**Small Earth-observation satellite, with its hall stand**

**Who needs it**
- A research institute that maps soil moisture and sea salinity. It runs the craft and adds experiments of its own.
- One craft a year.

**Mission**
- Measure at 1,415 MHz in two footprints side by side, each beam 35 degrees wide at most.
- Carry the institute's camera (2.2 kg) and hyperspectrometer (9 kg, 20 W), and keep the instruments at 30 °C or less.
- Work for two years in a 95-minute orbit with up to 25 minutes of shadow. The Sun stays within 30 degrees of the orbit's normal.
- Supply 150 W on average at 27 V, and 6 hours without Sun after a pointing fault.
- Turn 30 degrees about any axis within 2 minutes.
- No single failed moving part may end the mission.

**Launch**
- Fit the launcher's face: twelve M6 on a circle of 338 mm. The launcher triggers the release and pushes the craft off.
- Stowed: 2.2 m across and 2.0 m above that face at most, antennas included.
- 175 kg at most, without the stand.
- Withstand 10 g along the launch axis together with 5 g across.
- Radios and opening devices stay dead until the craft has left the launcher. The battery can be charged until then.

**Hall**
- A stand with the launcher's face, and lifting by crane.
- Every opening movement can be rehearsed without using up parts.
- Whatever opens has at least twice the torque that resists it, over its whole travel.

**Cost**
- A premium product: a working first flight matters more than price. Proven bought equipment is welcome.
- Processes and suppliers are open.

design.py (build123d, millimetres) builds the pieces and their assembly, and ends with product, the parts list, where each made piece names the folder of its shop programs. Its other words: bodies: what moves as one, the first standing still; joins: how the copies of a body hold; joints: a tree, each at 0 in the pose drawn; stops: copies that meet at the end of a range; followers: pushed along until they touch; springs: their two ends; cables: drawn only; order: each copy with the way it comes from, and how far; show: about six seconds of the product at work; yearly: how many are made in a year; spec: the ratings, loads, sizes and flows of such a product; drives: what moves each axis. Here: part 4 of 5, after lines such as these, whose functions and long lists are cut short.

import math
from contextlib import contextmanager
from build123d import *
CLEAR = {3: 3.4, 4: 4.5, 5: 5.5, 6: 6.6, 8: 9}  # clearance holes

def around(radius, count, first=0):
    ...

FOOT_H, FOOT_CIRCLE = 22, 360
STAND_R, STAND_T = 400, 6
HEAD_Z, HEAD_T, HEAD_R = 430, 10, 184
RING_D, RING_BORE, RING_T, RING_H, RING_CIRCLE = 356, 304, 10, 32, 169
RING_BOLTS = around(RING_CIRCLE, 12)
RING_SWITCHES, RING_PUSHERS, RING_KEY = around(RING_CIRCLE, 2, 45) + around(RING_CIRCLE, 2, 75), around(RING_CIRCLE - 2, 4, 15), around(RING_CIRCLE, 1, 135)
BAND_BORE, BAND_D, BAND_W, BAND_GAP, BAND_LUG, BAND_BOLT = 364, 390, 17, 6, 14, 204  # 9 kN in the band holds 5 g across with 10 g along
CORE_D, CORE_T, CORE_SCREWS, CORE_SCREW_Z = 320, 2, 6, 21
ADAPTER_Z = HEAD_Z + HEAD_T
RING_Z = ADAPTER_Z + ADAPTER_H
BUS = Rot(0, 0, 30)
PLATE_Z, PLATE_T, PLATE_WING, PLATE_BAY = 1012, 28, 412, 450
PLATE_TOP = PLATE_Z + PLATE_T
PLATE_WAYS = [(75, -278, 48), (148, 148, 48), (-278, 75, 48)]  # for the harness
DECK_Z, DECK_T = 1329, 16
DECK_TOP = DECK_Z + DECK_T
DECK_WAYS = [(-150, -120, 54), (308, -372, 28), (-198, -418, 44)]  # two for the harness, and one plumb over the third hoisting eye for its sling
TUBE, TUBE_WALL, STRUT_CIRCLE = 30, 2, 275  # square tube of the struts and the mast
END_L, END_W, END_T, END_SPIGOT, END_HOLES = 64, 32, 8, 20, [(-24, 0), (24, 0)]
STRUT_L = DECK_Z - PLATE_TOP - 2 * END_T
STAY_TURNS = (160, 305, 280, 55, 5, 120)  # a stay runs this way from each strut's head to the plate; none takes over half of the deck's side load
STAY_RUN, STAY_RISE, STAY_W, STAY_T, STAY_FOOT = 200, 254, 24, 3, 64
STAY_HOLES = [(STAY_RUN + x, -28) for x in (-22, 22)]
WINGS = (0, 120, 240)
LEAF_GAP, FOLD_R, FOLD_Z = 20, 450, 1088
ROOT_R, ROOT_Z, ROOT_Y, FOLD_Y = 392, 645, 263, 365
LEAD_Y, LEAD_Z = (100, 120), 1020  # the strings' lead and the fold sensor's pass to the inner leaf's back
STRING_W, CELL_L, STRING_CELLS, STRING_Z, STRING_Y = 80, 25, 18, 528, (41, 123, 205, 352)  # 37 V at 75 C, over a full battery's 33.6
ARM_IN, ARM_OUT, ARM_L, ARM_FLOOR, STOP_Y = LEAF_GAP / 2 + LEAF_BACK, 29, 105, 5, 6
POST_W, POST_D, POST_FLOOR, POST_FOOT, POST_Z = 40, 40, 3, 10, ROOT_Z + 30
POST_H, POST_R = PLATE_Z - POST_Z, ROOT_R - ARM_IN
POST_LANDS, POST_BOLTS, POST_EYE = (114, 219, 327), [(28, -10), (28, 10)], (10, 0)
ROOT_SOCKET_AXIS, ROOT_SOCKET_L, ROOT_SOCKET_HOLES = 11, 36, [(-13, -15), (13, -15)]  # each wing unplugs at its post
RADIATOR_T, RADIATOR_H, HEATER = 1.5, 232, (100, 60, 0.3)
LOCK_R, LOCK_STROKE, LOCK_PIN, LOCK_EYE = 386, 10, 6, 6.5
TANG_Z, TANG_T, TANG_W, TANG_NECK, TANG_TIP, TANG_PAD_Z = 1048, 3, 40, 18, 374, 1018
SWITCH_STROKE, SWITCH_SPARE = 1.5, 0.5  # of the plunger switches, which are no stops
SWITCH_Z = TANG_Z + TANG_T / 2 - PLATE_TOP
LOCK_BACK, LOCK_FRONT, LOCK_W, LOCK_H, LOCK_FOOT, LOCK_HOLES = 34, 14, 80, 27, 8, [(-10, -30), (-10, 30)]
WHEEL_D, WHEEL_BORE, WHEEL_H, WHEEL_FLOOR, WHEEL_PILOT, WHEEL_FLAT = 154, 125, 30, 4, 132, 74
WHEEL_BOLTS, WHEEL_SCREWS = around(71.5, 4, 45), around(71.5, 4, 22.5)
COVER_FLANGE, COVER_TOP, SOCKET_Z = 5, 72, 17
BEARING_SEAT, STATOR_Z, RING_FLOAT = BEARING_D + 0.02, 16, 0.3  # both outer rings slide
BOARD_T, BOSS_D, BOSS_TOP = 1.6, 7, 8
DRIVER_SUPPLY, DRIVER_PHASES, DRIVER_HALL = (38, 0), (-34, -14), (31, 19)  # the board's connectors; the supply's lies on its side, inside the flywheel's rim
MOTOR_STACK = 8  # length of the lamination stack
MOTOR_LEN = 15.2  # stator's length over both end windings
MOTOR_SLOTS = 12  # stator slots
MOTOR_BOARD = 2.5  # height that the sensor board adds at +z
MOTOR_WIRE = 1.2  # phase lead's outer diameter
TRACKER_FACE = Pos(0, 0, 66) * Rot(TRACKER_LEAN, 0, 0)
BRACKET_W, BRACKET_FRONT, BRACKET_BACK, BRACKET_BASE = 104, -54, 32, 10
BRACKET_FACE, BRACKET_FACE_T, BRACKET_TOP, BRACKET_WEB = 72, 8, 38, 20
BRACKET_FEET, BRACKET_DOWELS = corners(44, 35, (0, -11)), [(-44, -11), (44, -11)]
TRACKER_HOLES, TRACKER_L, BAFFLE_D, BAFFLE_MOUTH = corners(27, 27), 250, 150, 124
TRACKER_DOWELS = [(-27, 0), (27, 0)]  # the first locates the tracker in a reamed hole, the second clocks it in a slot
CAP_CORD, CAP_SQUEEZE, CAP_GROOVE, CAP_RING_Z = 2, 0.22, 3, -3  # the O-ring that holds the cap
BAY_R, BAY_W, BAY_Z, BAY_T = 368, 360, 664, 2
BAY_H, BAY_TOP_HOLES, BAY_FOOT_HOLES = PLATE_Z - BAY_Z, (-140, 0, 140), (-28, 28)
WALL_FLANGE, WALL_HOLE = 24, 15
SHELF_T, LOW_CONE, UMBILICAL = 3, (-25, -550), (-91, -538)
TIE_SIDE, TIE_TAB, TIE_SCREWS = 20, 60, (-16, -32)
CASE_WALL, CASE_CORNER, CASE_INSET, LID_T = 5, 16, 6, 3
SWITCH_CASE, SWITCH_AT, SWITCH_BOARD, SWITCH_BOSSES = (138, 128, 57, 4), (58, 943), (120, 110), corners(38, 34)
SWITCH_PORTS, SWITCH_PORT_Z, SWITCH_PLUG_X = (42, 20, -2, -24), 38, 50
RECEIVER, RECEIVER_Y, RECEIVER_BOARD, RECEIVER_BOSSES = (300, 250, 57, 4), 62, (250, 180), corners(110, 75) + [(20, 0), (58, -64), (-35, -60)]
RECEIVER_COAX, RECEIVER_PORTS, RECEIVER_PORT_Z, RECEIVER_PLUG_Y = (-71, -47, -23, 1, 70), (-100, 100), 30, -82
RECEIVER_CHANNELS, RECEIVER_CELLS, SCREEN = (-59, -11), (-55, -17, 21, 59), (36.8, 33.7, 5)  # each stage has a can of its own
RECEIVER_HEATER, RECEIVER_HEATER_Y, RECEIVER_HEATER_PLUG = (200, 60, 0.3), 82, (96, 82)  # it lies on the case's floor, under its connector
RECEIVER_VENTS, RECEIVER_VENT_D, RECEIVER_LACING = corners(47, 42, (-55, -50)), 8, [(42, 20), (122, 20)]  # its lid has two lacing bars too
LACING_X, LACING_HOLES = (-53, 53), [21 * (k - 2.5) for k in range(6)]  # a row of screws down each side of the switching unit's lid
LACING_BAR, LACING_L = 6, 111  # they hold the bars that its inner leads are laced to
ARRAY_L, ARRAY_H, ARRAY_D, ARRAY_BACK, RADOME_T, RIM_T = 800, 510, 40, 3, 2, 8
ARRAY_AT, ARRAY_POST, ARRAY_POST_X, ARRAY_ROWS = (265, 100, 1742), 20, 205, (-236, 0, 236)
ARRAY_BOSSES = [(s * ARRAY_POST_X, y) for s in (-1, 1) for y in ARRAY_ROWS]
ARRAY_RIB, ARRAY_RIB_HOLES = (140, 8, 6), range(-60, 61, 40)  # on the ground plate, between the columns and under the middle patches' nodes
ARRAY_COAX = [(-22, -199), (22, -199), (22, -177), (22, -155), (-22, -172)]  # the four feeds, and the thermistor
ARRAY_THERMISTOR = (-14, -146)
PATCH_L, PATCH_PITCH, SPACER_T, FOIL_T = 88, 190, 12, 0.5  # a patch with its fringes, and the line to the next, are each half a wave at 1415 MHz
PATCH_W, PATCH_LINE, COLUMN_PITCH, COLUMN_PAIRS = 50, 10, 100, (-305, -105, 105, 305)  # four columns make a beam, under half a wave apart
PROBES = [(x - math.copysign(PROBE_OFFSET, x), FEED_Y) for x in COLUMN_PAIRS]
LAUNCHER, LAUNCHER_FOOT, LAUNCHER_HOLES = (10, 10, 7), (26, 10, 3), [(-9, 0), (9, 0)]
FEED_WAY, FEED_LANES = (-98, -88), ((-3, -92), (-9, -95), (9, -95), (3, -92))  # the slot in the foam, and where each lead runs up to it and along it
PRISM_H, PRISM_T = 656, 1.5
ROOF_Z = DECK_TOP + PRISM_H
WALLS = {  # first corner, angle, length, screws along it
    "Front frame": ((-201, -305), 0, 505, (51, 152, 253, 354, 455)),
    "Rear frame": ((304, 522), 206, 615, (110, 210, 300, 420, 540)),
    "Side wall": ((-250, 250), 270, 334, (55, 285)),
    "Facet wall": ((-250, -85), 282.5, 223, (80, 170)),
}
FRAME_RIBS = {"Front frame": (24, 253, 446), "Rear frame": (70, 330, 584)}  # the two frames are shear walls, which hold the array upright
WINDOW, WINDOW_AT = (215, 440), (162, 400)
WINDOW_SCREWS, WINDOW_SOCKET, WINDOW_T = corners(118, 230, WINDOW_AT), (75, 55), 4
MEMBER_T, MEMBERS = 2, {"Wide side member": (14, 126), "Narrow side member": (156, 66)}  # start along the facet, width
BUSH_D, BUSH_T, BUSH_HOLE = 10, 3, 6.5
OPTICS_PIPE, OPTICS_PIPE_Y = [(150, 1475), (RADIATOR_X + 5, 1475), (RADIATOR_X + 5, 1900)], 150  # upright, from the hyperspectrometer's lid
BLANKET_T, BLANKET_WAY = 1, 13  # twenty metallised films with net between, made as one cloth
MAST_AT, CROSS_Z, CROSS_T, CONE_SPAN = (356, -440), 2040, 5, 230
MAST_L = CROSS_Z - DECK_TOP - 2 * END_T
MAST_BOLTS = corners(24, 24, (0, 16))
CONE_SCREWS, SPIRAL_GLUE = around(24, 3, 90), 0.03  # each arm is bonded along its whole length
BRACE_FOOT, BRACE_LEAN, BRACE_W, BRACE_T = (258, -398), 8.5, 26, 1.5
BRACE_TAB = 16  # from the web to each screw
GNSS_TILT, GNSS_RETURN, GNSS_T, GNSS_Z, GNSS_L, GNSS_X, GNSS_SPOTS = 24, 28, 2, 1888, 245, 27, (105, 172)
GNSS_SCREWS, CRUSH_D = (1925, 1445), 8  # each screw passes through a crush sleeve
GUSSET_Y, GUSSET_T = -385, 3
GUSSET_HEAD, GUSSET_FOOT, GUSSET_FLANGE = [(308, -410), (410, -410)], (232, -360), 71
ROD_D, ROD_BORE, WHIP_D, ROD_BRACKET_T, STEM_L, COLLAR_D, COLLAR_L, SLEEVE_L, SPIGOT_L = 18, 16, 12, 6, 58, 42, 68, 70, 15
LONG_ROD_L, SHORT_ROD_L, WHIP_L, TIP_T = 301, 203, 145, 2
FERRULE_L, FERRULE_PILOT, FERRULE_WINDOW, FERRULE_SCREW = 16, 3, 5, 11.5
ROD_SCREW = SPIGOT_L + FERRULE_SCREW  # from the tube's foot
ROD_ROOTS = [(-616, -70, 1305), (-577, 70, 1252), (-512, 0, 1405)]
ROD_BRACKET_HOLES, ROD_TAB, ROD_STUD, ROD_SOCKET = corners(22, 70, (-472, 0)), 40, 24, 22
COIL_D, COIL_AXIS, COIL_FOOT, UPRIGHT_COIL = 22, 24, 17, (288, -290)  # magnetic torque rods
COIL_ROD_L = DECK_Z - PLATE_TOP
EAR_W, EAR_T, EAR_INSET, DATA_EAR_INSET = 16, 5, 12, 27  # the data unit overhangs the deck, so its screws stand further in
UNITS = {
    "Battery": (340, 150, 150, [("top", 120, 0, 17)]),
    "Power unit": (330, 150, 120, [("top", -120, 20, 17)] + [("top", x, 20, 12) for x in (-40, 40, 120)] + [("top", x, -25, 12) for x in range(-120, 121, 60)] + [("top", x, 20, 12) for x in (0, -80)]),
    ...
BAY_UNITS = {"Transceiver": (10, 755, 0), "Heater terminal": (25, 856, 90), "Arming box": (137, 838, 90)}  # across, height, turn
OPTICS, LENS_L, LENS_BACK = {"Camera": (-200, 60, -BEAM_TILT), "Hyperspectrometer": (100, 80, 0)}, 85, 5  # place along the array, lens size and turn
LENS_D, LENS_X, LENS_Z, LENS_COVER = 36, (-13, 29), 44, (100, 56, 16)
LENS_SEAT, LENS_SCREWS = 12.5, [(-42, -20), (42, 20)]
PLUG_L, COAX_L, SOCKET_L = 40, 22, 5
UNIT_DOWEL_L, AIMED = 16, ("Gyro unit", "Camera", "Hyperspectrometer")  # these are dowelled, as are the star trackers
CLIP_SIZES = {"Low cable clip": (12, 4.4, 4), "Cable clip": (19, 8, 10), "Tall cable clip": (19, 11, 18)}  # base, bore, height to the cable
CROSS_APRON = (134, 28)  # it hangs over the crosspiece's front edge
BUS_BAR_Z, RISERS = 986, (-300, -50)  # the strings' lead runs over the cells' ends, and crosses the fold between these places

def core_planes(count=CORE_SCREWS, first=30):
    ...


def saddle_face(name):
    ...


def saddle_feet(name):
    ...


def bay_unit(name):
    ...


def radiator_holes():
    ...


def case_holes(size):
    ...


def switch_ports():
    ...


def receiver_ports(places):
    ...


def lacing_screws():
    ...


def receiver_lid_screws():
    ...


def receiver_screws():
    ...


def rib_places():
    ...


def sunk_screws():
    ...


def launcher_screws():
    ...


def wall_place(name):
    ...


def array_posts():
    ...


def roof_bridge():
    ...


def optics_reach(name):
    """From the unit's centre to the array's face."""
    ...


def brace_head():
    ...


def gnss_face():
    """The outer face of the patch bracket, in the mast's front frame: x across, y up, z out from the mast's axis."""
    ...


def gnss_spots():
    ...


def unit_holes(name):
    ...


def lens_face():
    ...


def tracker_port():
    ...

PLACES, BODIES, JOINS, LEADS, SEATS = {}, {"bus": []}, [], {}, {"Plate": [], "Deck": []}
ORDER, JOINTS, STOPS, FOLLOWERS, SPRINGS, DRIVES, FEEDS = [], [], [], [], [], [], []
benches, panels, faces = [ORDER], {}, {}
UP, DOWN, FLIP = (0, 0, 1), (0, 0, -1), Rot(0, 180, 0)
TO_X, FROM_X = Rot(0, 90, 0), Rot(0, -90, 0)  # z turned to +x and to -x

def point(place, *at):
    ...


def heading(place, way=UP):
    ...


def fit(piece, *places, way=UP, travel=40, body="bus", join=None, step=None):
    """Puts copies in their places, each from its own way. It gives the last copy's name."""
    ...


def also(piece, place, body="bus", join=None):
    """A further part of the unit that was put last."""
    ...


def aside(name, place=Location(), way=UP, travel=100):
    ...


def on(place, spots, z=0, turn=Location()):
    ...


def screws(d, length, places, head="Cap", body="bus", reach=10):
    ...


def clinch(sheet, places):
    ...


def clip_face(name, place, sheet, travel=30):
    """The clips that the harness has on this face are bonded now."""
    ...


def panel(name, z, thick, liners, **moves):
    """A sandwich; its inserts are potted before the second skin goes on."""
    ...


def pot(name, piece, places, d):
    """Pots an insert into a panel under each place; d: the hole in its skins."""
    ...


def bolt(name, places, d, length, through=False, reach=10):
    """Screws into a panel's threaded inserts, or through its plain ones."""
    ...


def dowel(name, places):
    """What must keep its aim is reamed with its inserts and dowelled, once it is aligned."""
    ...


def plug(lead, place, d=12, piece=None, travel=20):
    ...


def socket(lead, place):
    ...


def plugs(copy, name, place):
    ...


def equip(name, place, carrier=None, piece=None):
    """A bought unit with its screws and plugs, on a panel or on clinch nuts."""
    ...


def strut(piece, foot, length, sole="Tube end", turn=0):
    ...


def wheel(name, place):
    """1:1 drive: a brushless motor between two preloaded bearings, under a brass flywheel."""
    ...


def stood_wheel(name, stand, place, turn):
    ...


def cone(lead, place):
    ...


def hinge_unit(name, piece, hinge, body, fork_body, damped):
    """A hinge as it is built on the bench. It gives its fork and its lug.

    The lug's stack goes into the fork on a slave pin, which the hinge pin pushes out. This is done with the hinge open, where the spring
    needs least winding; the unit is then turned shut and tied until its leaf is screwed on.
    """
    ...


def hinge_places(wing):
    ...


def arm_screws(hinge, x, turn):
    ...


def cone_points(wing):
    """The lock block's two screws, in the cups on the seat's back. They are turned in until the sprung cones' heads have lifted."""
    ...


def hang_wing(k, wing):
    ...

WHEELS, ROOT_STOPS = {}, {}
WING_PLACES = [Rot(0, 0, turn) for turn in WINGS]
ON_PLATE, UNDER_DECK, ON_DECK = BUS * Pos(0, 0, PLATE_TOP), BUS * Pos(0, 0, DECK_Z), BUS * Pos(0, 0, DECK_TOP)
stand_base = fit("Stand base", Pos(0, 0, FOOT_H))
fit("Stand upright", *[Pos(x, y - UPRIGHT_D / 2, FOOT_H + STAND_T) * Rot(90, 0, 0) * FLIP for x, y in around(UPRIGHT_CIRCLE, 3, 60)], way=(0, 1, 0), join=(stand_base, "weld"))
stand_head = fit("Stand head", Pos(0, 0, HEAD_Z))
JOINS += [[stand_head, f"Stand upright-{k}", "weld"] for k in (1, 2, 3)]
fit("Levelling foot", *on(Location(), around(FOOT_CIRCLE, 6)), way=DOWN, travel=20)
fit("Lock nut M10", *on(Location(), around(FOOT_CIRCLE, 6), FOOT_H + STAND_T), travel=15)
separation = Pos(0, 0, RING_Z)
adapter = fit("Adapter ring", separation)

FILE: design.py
screws(6, 20, on(Location(), RING_BOLTS, ADAPTER_Z + RING_T))
fit("Unit dowel", *on(separation, RING_KEY, 4 - UNIT_DOWEL_L), travel=20, join=(adapter, "press"))  # it clocks the craft
lower_ring = fit("Separation ring", separation)
for k, place in enumerate(on(separation, RING_SWITCHES), 1):
    fit("Plunger switch", place * Pos(0, 0, SWITCH_SPARE))
    also("Switch plunger", place)  # the adapter keeps it pressed until the craft has left
    fit("Lock nut M8", place * Pos(0, 0, RING_T), travel=30)
    LEADS[f"separation switch {k}"] = ("bus", place * Pos(0, 0, 35 + SWITCH_SPARE))
band = separation * Rot(0, 0, 90)
for turn in (0, 180):
    JOINS.append([fit("Clamp band", band * Rot(0, 0, turn), way=(0, 1, 0), travel=200, join=(adapter, "clamp")), lower_ring, "clamp"])
closing = on(band * Rot(90, 0, 0), [(-BAND_BOLT, 0), (BAND_BOLT, 0)])
screws(8, 45, [place * Pos(0, 0, BAND_GAP / 2 + BAND_LUG) for place in closing])
fit("Nut M8", *[place * FLIP * Pos(0, 0, BAND_GAP / 2 + BAND_LUG) for place in closing], travel=15)
core_tube = fit("Core tube", Pos(0, 0, RING_Z + RING_T), join=(lower_ring, "glue"))
screws(5, 8, [Pos(0, 0, RING_Z + CORE_SCREW_Z) * Location(plane) for plane in core_planes()], "Button")
with panel("Plate", PLATE_Z, PLATE_T, [("Plate liner", way) for way in PLATE_WAYS]):
    fit("Core ring", Pos(0, 0, PLATE_Z) * FLIP, join=(core_tube, "glue"))
    bolt("Plate", on(Pos(0, 0, PLATE_Z) * FLIP, RING_BOLTS, RING_T), 6, 20)
screws(5, 8, [Pos(0, 0, PLATE_Z - CORE_SCREW_Z) * Location(plane) for plane in core_planes()], "Button")

# Under the plate: supply and computer
for wing, name in zip(WING_PLACES, ("Power unit", "Battery", "Computer")):
    place = wing * Pos(290, 0, PLATE_Z) * Rot(0, 0, 90) * FLIP
    equip(name, place, "Plate")
    clip_face(name.lower(), place * Pos(0, 0, UNITS[name][2]), f"{name}-1", travel=2 * PLUG_L)

# The three bays
BAYS = [BUS * Rot(0, 0, turn) * Pos(-BAY_W / 2, -BAY_R, BAY_Z) for turn in WINGS]
SWITCH = BAYS[0] * Pos(BAY_W / 2 + SWITCH_AT[0], 0, SWITCH_AT[1] - BAY_Z) * Rot(90, 0, 0)

for k, bay in enumerate(BAYS):
    names = list(BAY_UNITS) if k == 0 else ["Transceiver"]
    with aside(f"bay {k + 1}", bay, (0, -1, 0)):
        sheet = fit("Radio panel" if k else "Bay panel", bay)
        clinch(sheet, [place for name in names for place in on(bay * bay_unit(name), unit_holes(name), -BAY_T, FLIP)] + on(bay, [(BAY_W / 2 + x, WALL_HOLE) for x in BAY_FOOT_HOLES], BAY_T))
        clip_face(f"bay {k + 1}", bay * Rot(90, 0, 0), sheet)
        clip_face(f"behind bay {k + 1}", bay * Pos(BAY_W, BAY_T) * Rot(90, 0, 0) * FLIP, sheet)
        for name in names:
            equip(name, bay * bay_unit(name))
        if k == 0:
            fit("Switch case", SWITCH)
            screws(4, 10, on(SWITCH, case_holes(SWITCH_CASE), -BAY_T, FLIP), "Button")
            fit("Switch board", SWITCH * Pos(0, 0, BOSS_TOP), travel=60)
            screws(3, 8, on(SWITCH, SWITCH_BOSSES, BOSS_TOP + BOARD_T), "Button")
            for n, port in enumerate(switch_ports(), 1):
                socket(f"switch {n}", SWITCH * port)
            top = SWITCH * Pos(0, 0, SWITCH_CASE[2])
            with aside("switch lid", top, travel=40):
                fit("Switch lid", top)
                fit("Lacing bar", *on(top, [(x, 0) for x in LACING_X], -LACING_BAR), way=DOWN, travel=20)
                screws(3, 8, on(top, lacing_screws(), LID_T), "Button")
            screws(4, 10, on(SWITCH, case_holes(SWITCH_CASE), SWITCH_CASE[2] + LID_T), "Button")
    bolt("Plate", on(bay, [(BAY_W / 2 + x, WALL_HOLE) for x in BAY_TOP_HOLES], BAY_H - BAY_T, FLIP), 5, 12, reach=BAY_H + 10)
    under = BUS * Rot(0, 0, WINGS[k]) * Pos(0, 0, BAY_Z - SHELF_T)
    if k:
        with aside(f"tie {k + 1}", way=DOWN, travel=70):
            clip_face(f"tie {k + 1}", under * Pos(0, 0, SHELF_T), fit("Bay tie", under))
    else:
        with aside("outrigger", way=DOWN):
            outrigger = fit("Outrigger", under)
            clip_face("outrigger", under * Pos(0, 0, SHELF_T), outrigger)
            clip_face("under outrigger", under * Rot(180, 0, 0), outrigger)
            low_cone = BUS * Pos(*LOW_CONE, BAY_Z - SHELF_T) * FLIP
            cone("low cone", low_cone)
            screws(4, 10, on(low_cone, CONE_SCREWS, -SHELF_T, FLIP), "Button")
            umbilical = under * Pos(*UMBILICAL) * FLIP
            fit("Umbilical socket", umbilical, travel=20)
            fit("Socket nut", umbilical * Pos(0, 0, -SHELF_T) * FLIP, travel=15)
            LEADS["umbilical"] = ("bus", umbilical * Pos(0, 0, -9) * FLIP)
    tab, spots = under * Pos(0, -CORE_D / 2) * Rot(90, 0, 0), [(0, z) for z in TIE_SCREWS]
    screws(5, 12, on(tab, spots, SHELF_T))
    benches[-1][-1] = {"put": benches[-1][-1]["put"], "path": [heading(tab, (0, 0, 25)), [0, 0, -130], heading(tab, (0, 0, 500))]}  # up into the channel
    fit("Nut M5", *on(tab, spots, -CORE_T - 0.07, FLIP), travel=12)  # its corners bear on the tube's curve
    sensor = bay * Pos(BAY_W / 2, WALL_HOLE, -SHELF_T) * FLIP * Rot(0, 0, 90)
    with aside(f"sun sensor {k + 1}", sensor):
        plugs(fit("Sun sensor", sensor), "Sun sensor", sensor)
    screws(5, 14, on(sensor, unit_holes("Sun sensor"), EAR_T), reach=UNITS["Sun sensor"][2])

# Wing posts with the root hinges, and radiators. The craft is hoisted by an eye in one post of each wing, on three plumb slings
# from a spreader; its hook stands 400 over the spreader, and so keeps the craft upright, whose centre of mass is 75 over the eyes.
for k, wing in enumerate(WING_PLACES, 1):
    posts = on(wing, [(POST_R, -ROOT_Y), (POST_R, ROOT_Y)], POST_Z)
    for damped, (post, hinge) in enumerate(zip(posts, hinge_places(wing)[0])):
        with aside(f"post {k} {damped + 1}", way=DOWN, travel=40):
            with aside(f"root {k} hinge {damped + 1}"):
                ROOT_STOPS[k] = hinge_unit(f"root {k}", "Root lug", hinge, f"inner leaf {k}", "bus", damped)
            fit("Wing post", post, way=(1, 0, 0))
            screws(4, 12, arm_screws(hinge, ARM_IN + ARM_FLOOR, TO_X), "Button")
            if damped:
                mouth = post * Pos(-ROOT_SOCKET_AXIS, 0, POST_LANDS[1] + ROOT_SOCKET_HOLES[0][1]) * FLIP
                fit("Root socket", mouth, way=(1, 0, 0), travel=20)
                screws(4, 10, [mouth * Pos(3 - ROOT_SOCKET_AXIS, y, z) * TO_X for y, z in ROOT_SOCKET_HOLES], "Button")
                plug(f"wing {k} plug", mouth)
                LEADS[f"wing {k}"] = ("bus", mouth * Pos(0, 0, -ROOT_SOCKET_L) * FLIP)
    bolt("Plate", [place for post in posts for place in on(post, POST_BOLTS, POST_H + PLATE_T)], 6, 40, through=True)
    eye = posts[1] * Pos(*POST_EYE, POST_H + PLATE_T)
    pot("Plate", "Eye sleeve", [eye], CLEAR[8])
    fit("Hoisting eye", eye * Rot(0, 0, 90), travel=45)
    sheet = wing * Location(Plane((POST_R + POST_D, 0, PLATE_Z - 2 - RADIATOR_H / 2), (0, 1, 0), (1, 0, 0)))
    fit("Heat pipe", *[wing * Location(Plane((POST_R + POST_D - 5, side * 20, PLATE_Z), (0, side, 0), (side, 0, 0))) for side in (-1, 1)], way=(0, -1, 0), join=("Plate skin-1", "glue"))
    with aside(f"radiator {k}", sheet, travel=40):
        radiator, heater = fit("Radiator", sheet), sheet * Pos(0, HEATER[1] - RADIATOR_H / 2) * FLIP
        fit("Foil heater", heater, travel=10, join=(radiator, "glue"))
        clip_face(f"radiator {k}", sheet * FLIP, radiator)
    LEADS[f"heater {k}"] = ("bus", heater * Pos(0, -HEATER[1] / 2 + 6, HEATER[2]))
    JOINS += [[radiator, f"Heat pipe-{2 * k - n}", "glue"] for n in (0, 1)]
    screws(4, 10, on(sheet, radiator_holes(), RADIATOR_T), "Button")

# On the plate: attitude control and the launch locks
stood_wheel("wheel y", "Wheel stand", ON_PLATE * Pos(108, -185), 90)
stood_wheel("wheel x", "Wheel stand", ON_PLATE * Pos(255, 0) * Rot(0, 0, 90), 90)
stood_wheel("skew wheel", "Skew stand", ON_PLATE * Pos(165, 255) * Rot(0, 0, 135), 90)
equip("Heater controller", WING_PLACES[2] * Pos(362, 125, PLATE_TOP) * Rot(0, 0, 90), "Plate")
for k, place in enumerate((ON_PLATE * Pos(-83, -239) * Rot(0, 0, -73), ON_PLATE * Pos(-85, 150) * Rot(0, 0, 200)), 1):
    face = place * TRACKER_FACE
    with aside(f"tracker {k}", travel=60):
        fit("Tracker bracket", place)
        with aside(f"dowelled tracker {k}", face, travel=40):
            tracker = fit("Star tracker", face)
            fit("Unit dowel", *on(face, TRACKER_DOWELS, -BRACKET_FACE_T), way=DOWN, travel=UNIT_DOWEL_L + 2, join=(tracker, "press"))
        screws(4, 16, on(face, TRACKER_HOLES, -BRACKET_FACE_T, FLIP), "Button")
        with aside(f"cap {k}", face, travel=20):
            cap = fit("Tracker cap", face * Pos(0, 0, TRACKER_L))
            benches[-1].append(stretched := {"put": [], "in_place": "opened"})
            ring = fit("Cap ring", face * Pos(0, 0, TRACKER_L + CAP_RING_Z), join=(cap, "press"), step=stretched)
        JOINS.append([ring, tracker, "press"])
        plug(f"tracker {k}", face * tracker_port())
    bolt("Plate", on(place, BRACKET_FEET, BRACKET_BASE), 5, 20)
    dowel("Plate", on(place, BRACKET_DOWELS, UNIT_DOWEL_L / 2))
equip("Gyro unit", ON_PLATE * Pos(-41, -378), "Plate")
equip("Gyro unit", ON_PLATE * Pos(112, -378), "Plate", "Spare gyro unit")


def lay_torque_rod(lead, place, carrier):
    """It runs along y from place."""
    feet = [place * Rot(0, 0, 180), place * Pos(0, COIL_ROD_L)]
    fit("Coil foot", *feet)
    bolt(carrier, [foot * Pos(0, COIL_FOOT, 2) for foot in feet], 5, 12)
    fit("Torque rod", place * Pos(0, 0, COIL_AXIS) * Rot(-90, 0, 0), way=(0, -1, 0))
    screws(6, 12, [foot * Pos(0, 2, COIL_AXIS) * Rot(-90, 0, 0) for foot in feet])
    LEADS[lead] = ("bus", place * Pos(0, 30, COIL_AXIS + COIL_D / 2))


lay_torque_rod("torque rod y", ON_PLATE * Pos(-178, -150), "Plate")
for k, wing in enumerate(WING_PLACES, 1):
    lock = wing * Pos(LOCK_R, 0, PLATE_TOP)
    fit("Lock block", lock)
    bolt("Plate", on(lock, LOCK_HOLES, LOCK_FOOT), 5, 16)
    switch, name = lock * Pos(TANG_TIP - LOCK_R, 0, SWITCH_Z) * FROM_X, f"release switch {k}"
    fit("Plunger switch", switch * Pos(0, 0, SWITCH_SPARE), travel=25)
    FOLLOWERS.append({"joint": name, "between": [also("Switch plunger", switch, name), f"Lock tang-{k}"], "toward": 1})
    JOINTS.append({"name": name, "type": "slide", "on": "bus", "moves": name, "at": point(switch, 0, 0, 0), "axis": heading(switch, DOWN), "range": [-SWITCH_SPARE, SWITCH_STROKE - SWITCH_SPARE]})
    fit("Lock nut M8", lock * Pos(-LOCK_BACK, 0, SWITCH_Z) * FROM_X, travel=20)
    LEADS[name] = ("bus", switch * Pos(0, 0, 35 + SWITCH_SPARE))
    cone_points(wing)
STRUTS = [ON_PLATE * Pos(*spot) * Rot(0, 0, turn) for spot, turn in zip(around(STRUT_CIRCLE, len(STAY_TURNS), 30), STAY_TURNS)]
for k, foot in enumerate(STRUTS, 1):
    head = foot * Pos(0, 0, STAY_RISE) * Rot(90, 0, 0)
    with aside(f"strut {k}", travel=300):
        strut("Deck strut", foot, STRUT_L, turn=90)
        fit("Crush sleeve", head * Pos(0, 0, -TUBE / 2), way=DOWN)
    bolt("Plate", on(foot * Rot(0, 0, 90), END_HOLES, END_T), 5, 16, reach=STRUT_L)
    fit("Deck stay", foot)
    ORDER[-1] = {"put": ORDER[-1]["put"], "path": [heading(foot, (0, -3, 0)), [0, 0, 300]]}  # down past the strut's head
    bolt("Plate", on(foot, STAY_HOLES, STAY_T), 5, 16, reach=STRUT_L)
    screws(5, 40, [head * Pos(0, 0, -TUBE / 2) * FLIP])
    fit("Nut M5", head * Pos(0, 0, TUBE / 2 + STAY_T), travel=10)
flat_wheel = ON_PLATE * Pos(20, 0) * Rot(0, 0, 180)
with aside("wheel z", travel=STRUT_L):
    wheel("wheel z", flat_wheel)
bolt("Plate", on(flat_wheel, WHEEL_BOLTS, WHEEL_H + COVER_FLANGE), 5, 45)

# The deck with its payload
ARRAY = BUS * Location(Plane(ARRAY_AT, (0, -1, 0), (-1, 0, 0)))
RECEIVER_PLACE = ARRAY * Pos(0, RECEIVER_Y)
with panel("Deck", DECK_Z, DECK_T, zip(("Deck liner", "Mast liner", "Sling liner"), DECK_WAYS), travel=320):
    equip("Navigation receiver", UNDER_DECK * Pos(-76, -385) * FLIP, "Deck")
    equip("Telemetry unit", UNDER_DECK * Pos(-388, -62) * FLIP, "Deck")
    equip("Data unit", Pos(-428, 0, DECK_Z) * FLIP, "Deck")
    lay_torque_rod("torque rod x", UNDER_DECK * Pos(-130, 50) * Rot(0, 0, -90) * FLIP, "Deck")
    fit("Torque rod", ON_PLATE * Pos(*UPRIGHT_COIL), way=DOWN)
    bolt("Deck", [ON_DECK * Pos(*UPRIGHT_COIL)], 6, 30, through=True)
    LEADS["torque rod z"] = ("bus", ON_PLATE * Pos(*UPRIGHT_COIL, 40) * FROM_X * Pos(0, 0, COIL_D / 2))
    for name, (y, _, turn) in OPTICS.items():
        equip(name, ON_DECK * Pos(ARRAY_AT[0] + ARRAY_D - optics_reach(name), y) * Rot(0, 0, turn), "Deck")
    with aside("radiometer"):
        inside = ARRAY * Pos(0, 0, -ARRAY_BACK)
        back = fit("Array back", inside)
        fit("Long rim", *on(inside, [(0, side * (ARRAY_H - RIM_T) / 2) for side in (-1, 1)]), way=DOWN)
        fit("Short rim", *on(inside, [(side * (ARRAY_L - RIM_T) / 2, 0) for side in (-1, 1)], 0, Rot(0, 0, 90)), way=DOWN)
        fit("Array rib", *[inside * place * FLIP for place in rib_places()], travel=15)
        screws(3, 8, on(ARRAY, sunk_screws()), "Sunk")
        launchers = [fit("Probe launcher", place, travel=15) for place in on(inside, PROBES, 0, FLIP)]
        screws(3, 6, on(inside, launcher_screws(), -LAUNCHER_FOOT[2], FLIP), "Button")
        fit("Array thermistor", inside * Pos(*ARRAY_THERMISTOR) * FLIP, travel=10, join=(back, "glue"))
        fit("Array boss", *on(inside, ARRAY_BOSSES), way=DOWN, join=(back, "glue"))
        fit("Receiver case", RECEIVER_PLACE)
        screws(4, 10, on(inside, receiver_screws(), 0, FLIP), "Button")
        fit("Receiver heater", RECEIVER_PLACE * Pos(0, RECEIVER_HEATER_Y, RECEIVER[3]), travel=60, join=("Receiver case-1", "glue"))
        with aside("receiver board", RECEIVER_PLACE, travel=60):
            board = fit("Receiver board", RECEIVER_PLACE * Pos(0, 0, BOSS_TOP))
            fit("Screen can", *on(RECEIVER_PLACE, [(x, y) for x in RECEIVER_CHANNELS for y in RECEIVER_CELLS], BOSS_TOP + BOARD_T), travel=10, join=(board, "solder"))
        screws(3, 8, on(RECEIVER_PLACE, RECEIVER_BOSSES, BOSS_TOP + BOARD_T), "Button")
        for k, port in enumerate(receiver_ports(RECEIVER_PORTS), 1):
            socket(f"receiver {k}", RECEIVER_PLACE * port)
        for k, (port, spot) in enumerate(zip(receiver_ports(RECEIVER_COAX), on(ARRAY, ARRAY_COAX)), 1):
            plug(f"receiver input {k}", RECEIVER_PLACE * port, 8)
            plug(f"array feed {k}", spot, 8)
        fit("Lock nut M8", *on(inside, ARRAY_COAX, 0, FLIP), travel=15)
        top = RECEIVER_PLACE * Pos(0, 0, RECEIVER[2])
        with aside("receiver lid", top, travel=40):
            fit("Receiver lid", top)
            fit("Lacing bar", *on(top, RECEIVER_LACING, -LACING_BAR), way=DOWN, travel=20)
            screws(3, 8, on(top, receiver_lid_screws(), LID_T), "Button")
        screws(4, 10, on(RECEIVER_PLACE, case_holes(RECEIVER), RECEIVER[2] + LID_T), "Button")
        spacer = fit("Array spacer", inside * Pos(0, 0, -SPACER_T), way=DOWN, join=(back, "glue"))
        for n, (x, launcher) in enumerate(zip(COLUMN_PAIRS, launchers)):  # each beam's two wide arms face each other
            foil = inside * Pos(x, 0, -SPACER_T) * (FLIP if n % 2 else Pos(0, 0, -FOIL_T))
            JOINS.append([fit("Patch column", foil, way=UP if n % 2 else DOWN, join=(spacer, "glue")), launcher, "glue"])  # silver-filled epoxy, cured cold beside the foam
        radome = fit("Radome", ARRAY * Pos(0, 0, -ARRAY_D), way=DOWN)
        JOINS += [[radome, f"{rim} rim-{k}", "glue"] for rim in ("Long", "Short") for k in (1, 2)]
        fit("Array post", *on(ON_DECK, array_posts()), way=(-1, 0, 0))
        screws(5, 35, on(ARRAY, ARRAY_BOSSES, ARRAY_POST))
    bolt("Deck", on(UNDER_DECK, array_posts(), 0, FLIP), 6, 25, through=True)
    pipes = [fit("Receiver heat pipe", BUS * Pos(0, 0, ARRAY_AT[2] + RECEIVER_Y + RECEIVER[1] / 2 + 5), join=("Receiver case-1", "glue")),
             fit("Optics heat pipe", BUS * Pos(0, OPTICS_PIPE_Y) * Rot(90, 0, 0), way=(0, 1, 0), travel=15, join=("Hyperspectrometer-1", "glue"))]
    for name, (_, _, length, along) in WALLS.items():
        place, feet = ON_DECK * wall_place(name), [(x, WALL_HOLE) for x in along]
        outside = place * Rot(90, 0, 0)
        with aside(name.lower(), place, (0, -1, 0), 60):
            sheet = fit(name, place)
            clinch(sheet, on(place, feet, PRISM_H - PRISM_T, FLIP))
            if name in ("Side wall", "Facet wall"):
                clip_face(name.lower(), outside * Pos(length, 0, -PRISM_T) * FLIP, sheet)
            if name in FRAME_RIBS:
                fit("Frame rib", *on(outside, [(x, PRISM_H / 2) for x in FRAME_RIBS[name]], -PRISM_T, FLIP), join=(sheet, "glue"))
            if name == "Side wall":
                window = outside * Pos(*WINDOW_AT, -PRISM_T - BUSH_T - WINDOW_T)
                fit("Radiator bush", *on(outside, WINDOW_SCREWS), *on(outside, WINDOW_SCREWS, -PRISM_T, FLIP), travel=10)
                JOINS += [[fit("Payload radiator", window, way=DOWN), pipes[0], "glue"], ["Payload radiator-1", pipes[1], "glue"]]
                screws(4, 12, on(outside, WINDOW_SCREWS, BUSH_T), "Button")
                fit("Panel socket", window * Pos(*WINDOW_SOCKET, WINDOW_T), travel=20)
                fit("Socket nut", window * Pos(*WINDOW_SOCKET) * FLIP, travel=15)
                LEADS["test socket"] = ("bus", PLACES["Panel socket"][-1] * Pos(0, 0, -9) * FLIP)
            if name == "Facet wall":
                for member, (start, width) in MEMBERS.items():
                    fit(member, outside * Pos(start + width / 2, PRISM_H / 2), join=(sheet, "glue"))
        bolt("Deck", on(place, feet, PRISM_T), 5, 12)
    with aside("roof"):
        roof = fit("Roof", BUS * Pos(0, 0, ROOF_Z))
        clip_face("under roof", BUS * Pos(0, 0, ROOF_Z) * Rot(180, 0, 0), roof)
        clip_face("on roof", BUS * Pos(0, 0, ROOF_Z + PRISM_T), roof)
        bridge = BUS * Pos(0, 0, ROOF_Z + PRISM_T) * roof_bridge()
        clinch(roof, on(bridge, saddle_feet("Magnetometer bridge"), -PRISM_T, FLIP))
        with aside("magnetometer"):
            sheet = fit("Magnetometer bridge", bridge)
            clinch(sheet, on(bridge * saddle_face("Magnetometer bridge"), unit_holes("Magnetometer"), -2, FLIP))
            equip("Magnetometer", bridge * saddle_face("Magnetometer bridge"))
        screws(5, 6, on(bridge, saddle_feet("Magnetometer bridge"), 2), "Button")
    screws(5, 6, [place for name in WALLS for place in on(ON_DECK * wall_place(name), [(x, WALL_HOLE) for x in WALLS[name][3]], PRISM_H + PRISM_T)], "Button")
    screws(6, 12, on(BUS, array_posts(), ROOF_Z + PRISM_T))
for foot, lowered, side in zip(STRUTS, (30, 30, 30, 130, 130, 130), (1, 1, 1, 1, -1, -1)):
    bolt("Deck", on(foot, END_HOLES, STRUT_L + END_T, FLIP), 5, 16)
    ORDER[-1] = {"put": ORDER[-1]["put"], "path": [[0, 0, -lowered], heading(foot, (0, side * 600, 0))]}  # in from the side, between the units
bolt("Plate", [BUS * Pos(*UPRIGHT_COIL, PLATE_Z) * FLIP], 6, 40, through=True)

# Sensors and rod antennas on the deck
star_place = Pos(-287, -318, DECK_TOP)
equip("Star sensor", star_place, "Deck")
fit("Lens cover", star_place * lens_face(), travel=20)
screws(4, 25, on(star_place * lens_face(), LENS_SCREWS, LENS_COVER[2]), "Button")
wedge = Pos(-458, -154, DECK_TOP) * Rot(0, 0, -90)
with aside("sun sensor"):
    sheet = fit("Sensor wedge", wedge)
    clinch(sheet, on(wedge * saddle_face("Sensor wedge"), unit_holes("Sun sensor"), -2, FLIP))
    equip("Sun sensor", wedge * saddle_face("Sensor wedge") * Rot(0, 0, 180))
bolt("Deck", on(wedge, saddle_feet("Sensor wedge"), 2), 5, 12)
with aside("rod antennas", way=(-1, 0, 0.5)):
    fit("Rod bracket", Location())
    for k, root in enumerate(Pos(*at) * FROM_X for at in ROD_ROOTS):
        holder = fit("Whip sleeve" if k == 2 else "Rod stem", root)
        plug(f"rod {k + 1}", root * Pos(0, 0, -ROD_BRACKET_T) * FLIP, 8, "Rod connector")
        piece, start, length = (("Long rod", STEM_L, LONG_ROD_L), ("Short rod", STEM_L, SHORT_ROD_L), ("Whip", SLEEVE_L, WHIP_L))[k]
        foot = root * Pos(0, 0, start)
        fit("Whip ferrule" if k == 2 else "Rod ferrule", foot * Pos(0, 0, SPIGOT_L), travel=20, join=(holder, "glue"))
        FEEDS.append((root, [(0, 0, ROD_STUD - ROD_BRACKET_T), (0, 0, start + SPIGOT_L + FERRULE_WINDOW)]))  # soldered before the tube goes on
        rod = fit(piece, foot, join=(holder, "glue"))
        if k == 0:
            fit("Rod collar", foot, travel=length + 5, join=(rod, "glue"))
        screws(3, (20, 8, 8)[k], [foot * Pos(0, (COLLAR_D, ROD_D, WHIP_D)[k] / 2, ROD_SCREW) * Rot(-90, 0, 0)], "Button")
        fit("Whip tip" if k == 2 else "Rod tip", foot * Pos(0, 0, length), travel=15, join=(rod, "glue"))
bolt("Deck", on(Location(), ROD_BRACKET_HOLES, DECK_TOP + ROD_BRACKET_T), 5, 16)

# The mast
gusset = fit("Mast gusset", BUS, way=(1, -1, 0))
bolt("Deck", on(UNDER_DECK, GUSSET_HEAD, -GUSSET_T, FLIP), 5, 12)
bolt("Plate", [ON_PLATE * Pos(*GUSSET_FOOT, GUSSET_T)], 5, 12)
mast_foot, mast_front, cross = ON_DECK * Pos(*MAST_AT), BUS * Pos(*MAST_AT) * Rot(90, 0, 0), BUS * Pos(*MAST_AT, CROSS_Z)
with aside("mast"):
    strut("Mast", mast_foot, MAST_L, "Mast foot")
    bracket = fit("Patch bracket", mast_front)
    fit("Crush sleeve", *on(mast_front, [(0, z) for z in GNSS_SCREWS], -TUBE / 2), way=DOWN)
    screws(5, 40, on(mast_front, [(0, z) for z in GNSS_SCREWS], -TUBE / 2, FLIP))
    fit("Nut M5", *on(mast_front, [(0, z) for z in GNSS_SCREWS], TUBE / 2 + GNSS_T), travel=10)
    crosspiece = fit("Crosspiece", cross)
    for place in on(cross, END_HOLES, -END_T, FLIP):
        screws(5, 14, [place])
    for k, place in enumerate(on(cross, [(-CONE_SPAN / 2, 0), (CONE_SPAN / 2, 0)], CROSS_T), 1):
        cone(f"mast cone {k}", place)
        screws(4, 12, on(place, CONE_SCREWS, -CROSS_T, FLIP), "Button")
bolt("Deck", on(mast_foot, MAST_BOLTS, -DECK_T - GUSSET_T, FLIP), 6, 25, through=True)
front_half = fit("Mast front blanket", mast_front, travel=130, join=(bracket, "glue"))

for k, place in enumerate(on(mast_front * Location(gnss_face()), gnss_spots(), BLANKET_T), 1):
    fit("GNSS patch", place, travel=20)
    fit("Patch nut", place * Pos(0, 0, -BLANKET_T - GNSS_T) * FLIP, travel=14)
    plug(f"patch {k}", place * Pos(0, 0, -12) * FLIP, 8)
fit("Mast back blanket", mast_front * FLIP, travel=30, join=(front_half, "sew"))
fit("Mast brace", ON_DECK * Pos(*BRACE_FOOT), way=(0, 1, 0), travel=30)
bolt("Deck", [ON_DECK * Pos(*BRACE_FOOT, BRACE_T) * Pos(-BRACE_TAB, 0)], 5, 12)
screws(5, 8, [cross * Pos(*brace_head(), -BRACE_T) * FLIP], "Button")

fit("Cross blanket", cross * Pos(0, 0, CROSS_T), join=(crosspiece, "glue"))
fit("Apron blanket", cross * Pos(0, -25, CROSS_T + 3 - CROSS_APRON[1] / 2) * Rot(90, 0, 0), travel=20, join=(crosspiece, "glue"))
fit("Foot blanket", BUS * Pos(0, GUSSET_Y) * Rot(90, 0, 0), travel=70, join=(gusset, "glue"))
fit("Aperture blanket", BUS * Location(Plane.YZ.offset(ARRAY_AT[0] + ARRAY_D)), join=(radome, "glue"))
fit("Rear blanket", ON_DECK * wall_place("Rear frame") * Rot(90, 0, 0), travel=70, join=("Rear frame-1", "glue"))
fit("Roof blanket", BUS * Pos(0, 0, ROOF_Z + PRISM_T), travel=190, join=(roof, "glue"))
fit("Front blanket", BUS * Pos(0, WALLS["Front frame"][0][1]) * Rot(90, 0, 0), travel=20, join=("Front frame-1", "glue"))
fit("Corner blanket", ON_DECK * wall_place("Facet wall") * Rot(90, 0, 0) * Pos(WALLS["Facet wall"][2], 1, MEMBER_T), travel=20, join=("Narrow side member-1", "glue"))
fit("Shelf blanket", BUS * Pos(0, 0, BAY_Z), travel=60, join=(outrigger, "glue"))
fit("Flap blanket", BUS * Pos(0, 0, BAY_Z - SHELF_T) * Rot(180, 0, 0), travel=90, join=(outrigger, "glue"))

for k, wing in enumerate(WING_PLACES, 1):
    hang_wing(k, wing)

# The hall's lead charges the battery through the umbilical socket, as the launcher's does later; its other plug is for the charger
fit("Umbilical plug", umbilical * Pos(0, 0, SOCKET_L), travel=20, join=("Umbilical socket-1", "snap"))
LEADS["hall"] = ("bus", umbilical * Pos(0, 0, SOCKET_L + PLUG_L))
plug("charger", Pos(150, 480, 9) * Rot(90, 0, 0), piece="Umbilical plug")


# Cables that end on one plug are branches of one laced loom, and the links from string to string are left out

GREEN, DARK, PALE, COAX = "#173a2a plastic", "#15181a plastic", "#d8d4c4 plastic", "#7a4a30 plastic"
CABLES, TAILS, TIED, THIN, WING_LEAD = [], {}, {}, 2.4, 4  # the strings' lead has two cores of 1.3 mm2


def lay(d, finish, corners):
    """A cable along straight runs between (body, point) corners, which are rounded to nine diameters, or less where the runs are short."""
    spots = [Vector(spot) for _, spot in corners]
    runs = [b - a for a, b in zip(spots, spots[1:])]
    ways = [run.normalized() for run in runs]
    turns = [0, *(math.tan(math.radians(a.get_angle(b)) / 2) + 1e-6 for a, b in zip(ways, ways[1:])), 0]
    room = [0.94 * run.length / (turns[k] + turns[k + 1] or 1) for k, run in enumerate(runs)]
    through = [(corners[0][0], spots[0], ways[0])]
    for k in range(1, len(runs)):
        cut = max(min(9 * d, room[k - 1], room[k]) * turns[k], 0.5)
        body, before, after = corners[k][0], ways[k - 1], ways[k]
        through.append((body, spots[k] - before * cut, before))
        if turns[k] > 1.1:  # a bend of more than about 95 degrees also has its middle
            through.append((body, spots[k] + (after - before).normalized() * cut * math.tan(math.atan(turns[k]) / 2), (before + after).normalized()))
        through.append((body, spots[k] + after * cut, after))
    through.append((corners[-1][0], spots[-1], ways[-1]))
    CABLES.append({"d": d, "finish": finish, "through": [[body, [round(v, 2) for v in spot], [round(v, 4) for v in way]] for body, spot, way in through]})


def run(place, *spots, body="bus"):
    return [(body, point(place, *spot)) for spot in spots]


def leaving(lead, d):
    """A lead's fixed first stretch."""
    return TAILS.get(lead) or run(LEADS[lead][1], (0, 0, 0), (0, 0, 4 * d), body=LEADS[lead][0])


def tied(d, face, x, y, turn):
    """The straight stretch through a clip; the branches of one loom may share it."""
    piece, (plane, sheet, step) = "Cable clip" if d <= 6 else "Tall cable clip", faces[face]
    place = plane * Pos(x, y) * Rot(0, 0, turn)
    if (face, x, y) not in TIED:
        TIED[face, x, y] = fit(piece, place, join=(sheet, "glue"), step=step)
    return run(place, *[(4 * d * k, 0, CLIP_SIZES[piece][2]) for k in (-1, 0, 1)])


def drop(lead, d, place, spot):
    """From a socket's back to its connector on the board."""
    x, y, z = point(place.inverse() * LEADS[lead][1], 0, 0, 0)
    lay(d, PALE, run(place, (x, y, z), (*spot, z), (*spot, BOSS_TOP + BOARD_T)))


# Each wing's two leads cross the hinges along their axes, where they only twist, and end on the socket at its post
for k, wing in enumerate(WING_PLACES, 1):
    inner, outer, held = f"inner leaf {k}", f"outer leaf {k}", CLIP_SIZES["Low cable clip"][2]
    cells, back = LEAF_GAP / 2 - held, FOLD_R - ARM_IN - held
    down = lambda y, lift: (run(wing, (FOLD_R + 2, y, LEAD_Z), (back - 6, y, LEAD_Z), (back - 6, y, LEAD_Z - 32), (back, y, 950), (back, y, ROOT_Z + lift), (ROOT_R, y, ROOT_Z + lift), body=inner)
                            + run(wing, (ROOT_R, 200 - lift, ROOT_Z + lift), (POST_R - 9, 204 - lift, ROOT_Z + 45), (POST_R - 9, 208 - lift, 770), (POST_R - ROOT_SOCKET_AXIS, ROOT_Y, 800))
                            + leaving(f"wing {k} plug", WING_LEAD)[::-1])
    lay(WING_LEAD, PALE, run(wing, (FOLD_R + (LEAF_GAP - WING_LEAD) / 2, STRING_Y[-1], STRING_Z + STRING_CELLS * CELL_L), (FOLD_R + cells, STRING_Y[-1] - 22, BUS_BAR_Z), (FOLD_R + cells, RISERS[0], BUS_BAR_Z),
                             (FOLD_R + cells, RISERS[0], 1060), (FOLD_R, RISERS[0], FOLD_Z), body=outer)
        + run(wing, (FOLD_R, RISERS[1], FOLD_Z), (FOLD_R - cells, RISERS[1], 1060), (FOLD_R - cells, RISERS[1], BUS_BAR_Z), (FOLD_R - cells, 45, BUS_BAR_Z), (FOLD_R + 2, LEAD_Y[0] - 28, LEAD_Z), body=inner)
        + down(LEAD_Y[0], -2))
    lay(THIN, DARK, run(LEADS[f"fold {k}"][1], (0, 0, 0), (0, 0, 9), body=outer) + run(wing, (FOLD_R + 47, 320, FOLD_Z), (FOLD_R, 320, FOLD_Z), body=outer)
        + run(wing, (FOLD_R, LEAD_Y[1], FOLD_Z), body=inner) + down(LEAD_Y[1], 2))

# The four coaxial cables of the mast run down inside its blanket, and through the deck
mast_base, (way_x, way_y, _) = BUS * Pos(*MAST_AT), DECK_WAYS[1]
for lead, x, y in (("mast cone 1", -17, 0), ("mast cone 2", 17, 4), ("patch 1", 20.2, 8), ("patch 2", 23.4, 12)):
    start = run(LEADS[lead][1], (0, 0, 0), (0, 0, 12))
    side = math.copysign(1, x)
    upper = [(side * (CONE_SPAN / 2 - 26), 7, 2011), (side * 60, 7, 2028), (x, 7, 2028)] if "cone" in lead else [(x + 4, 7, 1660), (x, 7, 1560)]
    TAILS[lead] = start + run(mast_base, *upper, (x, 7, DECK_TOP + 12), (x, 36 + y, DECK_TOP + 12)) + run(BUS, (way_x - 6 + y, way_y + 5, DECK_TOP + 12), (way_x - 6 + y, way_y + 5, DECK_Z - 18))

# The centre wires of the cones and the rods, and the links from each balun to its two arms
for place, spots in FEEDS:
    lay(1, COAX, run(place, *spots))

# Inside the wheels, the switching unit and the radiometer. Each outer launcher's lead is 1.2 waves (196) longer than its neighbour's, which carries on the
# tenth of a wave from column to column and turns each beam 11 degrees from nadir; the four jumpers are cut to one length, but drawn as they reach
for name, place in WHEELS.items():
    tips, board = STATOR_Z + (MOTOR_LEN + MOTOR_STACK) / 2, BOSS_TOP + BOARD_T
    lay(2, PALE, leaving(name + " inside", 2) + run(place, (*DRIVER_SUPPLY, board + 1)))
    for k, (x, y) in enumerate(around(16.3, MOTOR_SLOTS, 165)[:3]):
        pad = (DRIVER_PHASES[0], DRIVER_PHASES[1] + 2.5 * (1 - k))
        lay(MOTOR_WIRE, DARK, run(place, (x, y, tips + 15), (*pad, tips + 15), (*pad, board)))
    lay(1.6, PALE, run(place, (16.3, 0, tips + MOTOR_BOARD), (16.3, 0, tips + 11), (*DRIVER_HALL, tips + 11), (*DRIVER_HALL, board)))
for k, (x, y) in enumerate([(side * SWITCH_PLUG_X, y) for side in (-1, 1) for y in SWITCH_PORTS], 1):
    drop(f"switch {k} inside", 3, SWITCH, (x, y))
for k, x in enumerate(RECEIVER_PORTS, 1):
    drop(f"receiver {k} inside", 3, RECEIVER_PLACE, (x, RECEIVER_PLUG_Y))
for k, x in enumerate(RECEIVER_COAX, 1):
    LEADS[f"input {k}"] = ("bus", LEADS[f"receiver input {k}"][1] * Pos(0, 0, -COAX_L - 9))
    drop(f"input {k}", 2, RECEIVER_PLACE, (x, RECEIVER_PLUG_Y))
for (x, y), (lane_x, lane_y), (probe_x, probe_y) in zip(ARRAY_COAX, FEED_LANES, PROBES):  # semi-rigid, velocity factor 0.77, tacked to the ground plate
    flat, over, side = -ARRAY_BACK - 1.1, -ARRAY_BACK - ARRAY_RIB[2] - 1.3, math.copysign(1, probe_x)
    loop = -22 if x * probe_x < 0 else -17
    rib_crossing = [(side * (ARRAY_POST_X + step), lane_y, z) for step, z in ((-40, flat), (-10, over), (10, over), (40, flat))] * (abs(probe_x) > ARRAY_POST_X)
    lay(2, COAX, run(ARRAY, (x, y, -9), (x, y, loop), (lane_x, y + 8, loop), (lane_x, y + 40, flat), (lane_x, lane_y, flat), *rib_crossing, (probe_x, lane_y, flat),
                     (probe_x, probe_y + LAUNCHER[1] / 2, -ARRAY_BACK - 2)))
lay(2, DARK, run(ARRAY, (*ARRAY_COAX[4], -9), (*ARRAY_COAX[4], -17), (*ARRAY_THERMISTOR, -17), (*ARRAY_THERMISTOR, -ARRAY_BACK - 2)))
x, y = RECEIVER_HEATER_PLUG
lay(2, DARK, run(RECEIVER_PLACE, (x, y + 24, RECEIVER[3] + RECEIVER_HEATER[2]), (x, y + 24, RECEIVER_PORT_Z), (x, y, RECEIVER_PORT_Z), (x, y, BOSS_TOP + BOARD_T)))

# The earth strap of the hall, and its charging lead, which hangs in a loop, lies round the band and runs down inside the rear upright; both keep out of the wings' way
lay(4, DARK, run(Location(), (-225, -41.5, HEAD_Z + 5), (-225, -80, HEAD_Z + 5), (-260, -150, RING_Z - 6), (-322, -115, 440), (-360, -115, 300), (-340, -110, 120), (-290, -60, FOOT_H + STAND_T + 18), (-290, -60, FOOT_H + STAND_T)))
lay(6, GREEN, leaving("hall", 6)[:1] + run(BUS, (*UMBILICAL, 505), (-15, -505, 505), (-15, -490, 645)) + tied(6, "under outrigger", -35, 440, 270) + run(BUS, (-47, -380, 651), (-47, -310, 651))
    + tied(6, "under outrigger", -35, 240, 270) + run(BUS, (-45, -190, 600), *[(x, y, RING_Z + BAND_W / 2 + 3.2) for x, y in around(193, 12)[8:2:-1]])
    + run(Location(), (-20, 240, 470), (106, 275, 380), (106, 184, 300), (106, 184, 90), (115, 260, 32), (150, 365, 32), (150, 395, 9)) + leaving("charger", 6)[:1])

# Rails:
#   solar, 43 V 5 A a wing: the 16 strings of each wing, through the plug at its post, to a socket of its own on the power unit (four contacts a pole)
#   battery, 28.8 V 20 A: the battery, through the arming box (the ground crew's isolator), to the power unit, on 40 A plugs
#   umbilical, 34 V 10 A: the hall's or the launcher's charger, through the socket under the outrigger, to the power unit, which charges the battery and feeds the bus for tests
#   inhibit: the separation switches' second poles, paired like the first, to the power unit; while they are pressed it keeps the battery off the bus, and draws under 1 mA from it
#   bus, 27 V 20 A, with a fuse and a socket in the power unit for each of: the switching unit (7.3 A; 6 A more for the release pulse), the computer, the telemetry unit, the data unit and the heaters
#   release, 27 V 2 A a puller (4 A fuse each): from the switch board's three drivers; it and the transceivers' feeds are live only when separation switch 1 or 3 is free, and in series with them 2 or 4
#   logic, 3.3 V 0.1 A and 5 V 0.7 A: a converter on each driver board, the switch board and the receiver board
# Drivers and inputs:
#   wheel motors (1.4 A peak, 3 A fuse each) and Hall sensors: each wheel's own driver board; supply and CAN by "switch 8"; they brake electrically
#   pin pullers, release switches, root and fold sensors: the switch board, by "switch 3", "switch 4" and "switch 5", one for each wing (sensors: 0.5 A fuse)
#   separation switches: the switch board, by "switch 6"; transceivers (0.6 A, 1.5 A fuse each): its feed "switch 7"
#   radiators' heaters (1.1 A each): the heater terminal, which the heater controller switches
#   torque rods, sun sensors (5 V, return and two signals each) and the star sensor: the computer; trackers, gyros, magnetometer, navigation receiver: the telemetry unit
#   radiometer (4 W for its board, 55 W for its thermostat), camera, hyperspectrometer: the data unit; antennas: the transceivers and the navigation receiver
ROUTES = [  # from, to, diameter, sheath, and the stations between: corners in the bus frame, and clips as (face, x, y, turn)
    ("Star sensor-1 1", "Computer-1 3", 9, GREEN, [(-391, -15, 1358), (-481, -23, 1369), (-528, -43, 1362), (-530, -58, 1293), (-484, -131, 1213), (-401, -183, 1182),
        ("on plate", -340, -40, 60), (-280, 65, 1053), (-293, 83, 1004), ("behind bay 3", 90, 290, 240), ("computer", 130, 40, 175), (-247, -89, 810)]),
    ("Sun sensor-4 1", "Computer-1 7", 8, GREEN, [(-445, 190, 1374), (-472, 158, 1356), (-541, 32, 1379), (-542, -27, 1345), (-537, -61, 1290), (-492, -132, 1201),
        (-399, -181, 1171), ("on plate", -290, -50, 80), (-270, 69, 1054), (-291, 65, 1003), ("behind bay 3", 50, 300, 235), ("computer", 130, -40, 195), (-275, -167, 815)]),
    ("Data unit-1 1", "Power unit-1 3", 10, GREEN, [(-516, 7, 1303), (-545, -65, 1280), (-494, -145, 1192), (-401, -187, 1161), (-338, -219, 1112), ("on plate", -205, -210, 15),
        ("on plate", -100, -171, 10), (-40, -178, 1062), ("on plate", 30, -260, 325), (75, -291, 1012), ("behind bay 1", 50, 200, 240)]),
    ("Data unit-1 2", "Computer-1 2", 9, GREEN, [(-538, 19, 1291), (-531, -61, 1272), (-491, -139, 1183), (-402, -199, 1149), (-381, -200, 1135), ("on plate", -270, -30, 80),
        (-260, 59, 1061), (-284, 91, 1006), ("behind bay 3", 120, 280, 255), ("computer", 100, 60, 185), (-218, -136, 810)]),
    ("switch 1", "Power unit-1 2", 8, GREEN, [(-104, -415, 872), ("bay 1", 120, 160, 350), (66, -410, 820), (120, -434, 861), (136, -427, 868), ("power unit", 150, -60, 165),
        (274, -176, 819)]),
    ("switch 2", "Computer-1 6", 7, GREEN, [(-92, -422, 928), (-93, -425, 852), (-113, -409, 806), (-193, -375, 814)]),
    ("switch 7", "Transceiver-1 2", 5, GREEN, [(187, -406, 906), (94, -481, 812)]),
    ("Heater terminal-1 1", "Power unit-1 9", 5, GREEN, [(2, -493, 867), (48, -481, 881), (120, -435, 872), (155, -427, 875), (201, -351, 842)]),
    ("Battery-1 1", "Arming box-1 1", 8, GREEN, [("behind bay 2", 190, 160, 15), ("power unit", -150, -30, 330), ("radiator 1", 70, -90, 340), (183, -377, 746)]),
    ("Arming box-1 2", "Power unit-1 1", 8, GREEN, [(210, -368, 742), ("radiator 1", 90, -70, 155)]),
    ("Power unit-1 7", "Computer-1 1", 6, GREEN, [("behind bay 1", 30, 160, 0), ("behind bay 1", 170, 160, 0)]),
    ("Power unit-1 8", "Telemetry unit-1 1", 6, GREEN, [(205, -251, 832), ("behind bay 1", 30, 260, 55), (94, -297, 1002), (64, -254, 1051), ("on plate", 28, -222, 135),
        ("on plate", -70, -150, 185), (-160, -187, 1047), ("on plate", -250, -190, 170)]),
    ("Computer-1 8", "Telemetry unit-1 2", 6, GREEN, [(-317, -177, 823), ("radiator 3", 120, 20, 40), ("under plate", -330, -30, 325), (-240, 87, 1006), (-287, 83, 1050),
        ("on plate", -330, 10, 240), ("on plate", -370, -110, 250), (-390, -179, 1263)]),
    ("wing 1", "Power unit-1 4", 4, PALE, [(388, -93, 909), ("power unit", -50, -60, 35), (218, -214, 840)]),
    ("wing 2", "Power unit-1 5", 4, PALE, [("radiator 2", -70, 10, 345), ("battery", 120, -60, 45), ("behind bay 2", 170, 180, 0)]),
    ("wing 3", "Power unit-1 6", 4, PALE, [(-195, -349, 972), ("under plate", -60, 270, 335), ("power unit", 110, 60, 215), (232, -184, 826)]),
    ("release 1", "switch 5", 5, GREEN, [(285, -206, 1128), ("on plate", 130, -260, 190), (68, -274, 1047), (71, -273, 1020), ("under plate", 120, 280, 10), (188, -316, 989)]),
    ("release switch 1", "switch 5", 4, GREEN, [(183, -246, 1056), ("on plate", 130, -260, 190), (68, -273, 1042), (72, -275, 1020), ("under plate", 120, 280, 10),
        (187, -315, 986)]),
    ("wing 1", "switch 5", 3, DARK, [("radiator 1", -50, 60, 5), ("radiator 1", 50, 70, 5)]),
    ("release 2", "switch 4", 5, GREEN, [(-19, 364, 1131), ("on plate", -152, 220, 250), (-160, 180, 1050), ("on plate", -150, 40, 270), (-155, -180, 1073), ("on plate", -158, -250, 280), (-112, -455, 1050),
        (-107, -461, 1024)]),
    ("release switch 2", "switch 4", 4, GREEN, [(-41, 245, 1057), ("on plate", -14, 150, 270), (-98, 21, 1065), ("on plate", -130, -100, 255), (-151, -180, 1073), ("on plate", -158, -250, 280),
        (-111, -453, 1059), (-92, -458, 1018), (-91, -451, 1002), (-75, -423, 1002)]),
    ("wing 2", "switch 4", 3, DARK, [("behind bay 3", 130, 220, 230), ("computer", 80, -60, 205), ("radiator 3", -160, 0, 175)]),
    ("release 3", "switch 3", 5, GREEN, [(-321, -226, 1130), ("on plate", -230, -370, 325), (-120, -443, 1055), (-102, -456, 1054), (-84, -460, 1014)]),
    ("release switch 3", "switch 3", 4, GREEN, [(-261, -189, 1046), ("on plate", -180, -320, 300), (-113, -463, 1053), (-79, -466, 1025)]),
    ("wing 3", "switch 3", 3, DARK, [(-102, -403, 938)]),
    ("root 1", "switch 5", 3, DARK, [(411, 11, 694), ("radiator 1", -110, -80, 50), ("radiator 1", 50, 70, 5)]),
    ("root 2", "switch 4", 3, DARK, [("tie 3", 10, -240, 40), ("computer", 70, 60, 190), ("computer", -130, 40, 190), (-114, -371, 873)]),
    ("root 3", "switch 3", 3, DARK, [("bay 1", 90, 160, 70)]),
    ("separation switch 1", "switch 6", 4, GREEN, [(235, 54, 621), ("behind bay 2", 300, 20, 40), ("radiator 1", -110, -50, 30), (373, -147, 867), ("radiator 1", 40, 10, 20)]),
    ("separation switch 2", "switch 6", 4, GREEN, [(-120, -124, 608), (-88, -174, 674), ("outrigger", -30, -190, 345), ("power unit", 150, 60, 290), (192, -356, 919)]),
    ("separation switch 1", "Power unit-1 11", 3, DARK, [(232, 58, 621), ("behind bay 2", 300, 20, 40), ("radiator 1", -110, -50, 30)]),
    ("separation switch 2", "Power unit-1 11", 3, DARK, [(-123, -127, 608), (-88, -174, 674), ("outrigger", -30, -190, 345), (60, -208, 690)]),
    ("separation switch 1", "separation switch 3", 4, GREEN, [(145, 84, 525)]),
    ("separation switch 2", "separation switch 4", 4, GREEN, [(-145, -84, 525)]),
    ("umbilical", "Power unit-1 10", 6, GREEN, [(-91, -490, 694), ("outrigger", 0, -445, 10), (74, -428, 674), (78, -385, 648), (82, -322, 648), (100, -335, 705),
        ("behind bay 1", 70, 100, 100), (140, -190, 800)]),
    ("wheel z", "switch 8", 4, GREEN, [(-113, -21, 1052), ("on plate", -10, -150, 310), (75, -258, 1049), (92, -283, 1006), ("under plate", 150, 300, 20), (197, -369, 944)]),
    ("wheel y", "switch 8", 4, GREEN, [(117, -223, 1260), (139, -288, 1141), ("on plate", 120, -290, 170), (89, -283, 1044), (88, -277, 1006), ("under plate", 200, 350, 35)]),
    ("wheel x", "switch 8", 4, GREEN, [(274, -26, 1260), ("on plate", 290, -140, 225), ("on plate", 120, -290, 170), (80, -272, 1041), (61, -288, 1009),
        ("behind bay 1", 50, 300, 205), (211, -324, 925)]),
    ("skew wheel", "switch 8", 4, GREEN, [(99, 181, 1209), ("on plate", 120, 180, 325), ("under plate", 170, -110, 70), ("power unit", -20, 60, 320),
        ("power unit", 70, 20, 335), (195, -308, 887)]),
    ("Transceiver-2 2", "switch 7", 4, GREEN, [(406, 232, 767), ("bay 2", 20, 160, 165), ("radiator 1", -140, -40, 5), (377, -134, 858), ("radiator 1", 70, -30, 0)]),
    ("Transceiver-3 2", "switch 7", 4, GREEN, [(-427, 195, 768), ("bay 3", 340, 150, 10), ("radiator 3", 70, -40, 170), ("computer", -120, -50, 160), (-113, -370, 870),
        ("bay 1", 120, 210, 330), (-26, -401, 819), (60, -433, 838), (123, -444, 860), (185, -409, 920)]),
    ("Transceiver-1 1", "Computer-1 9", 5, DARK, [(-84, -472, 760), ("radiator 3", -150, -100, 10), (-286, -161, 812)]),
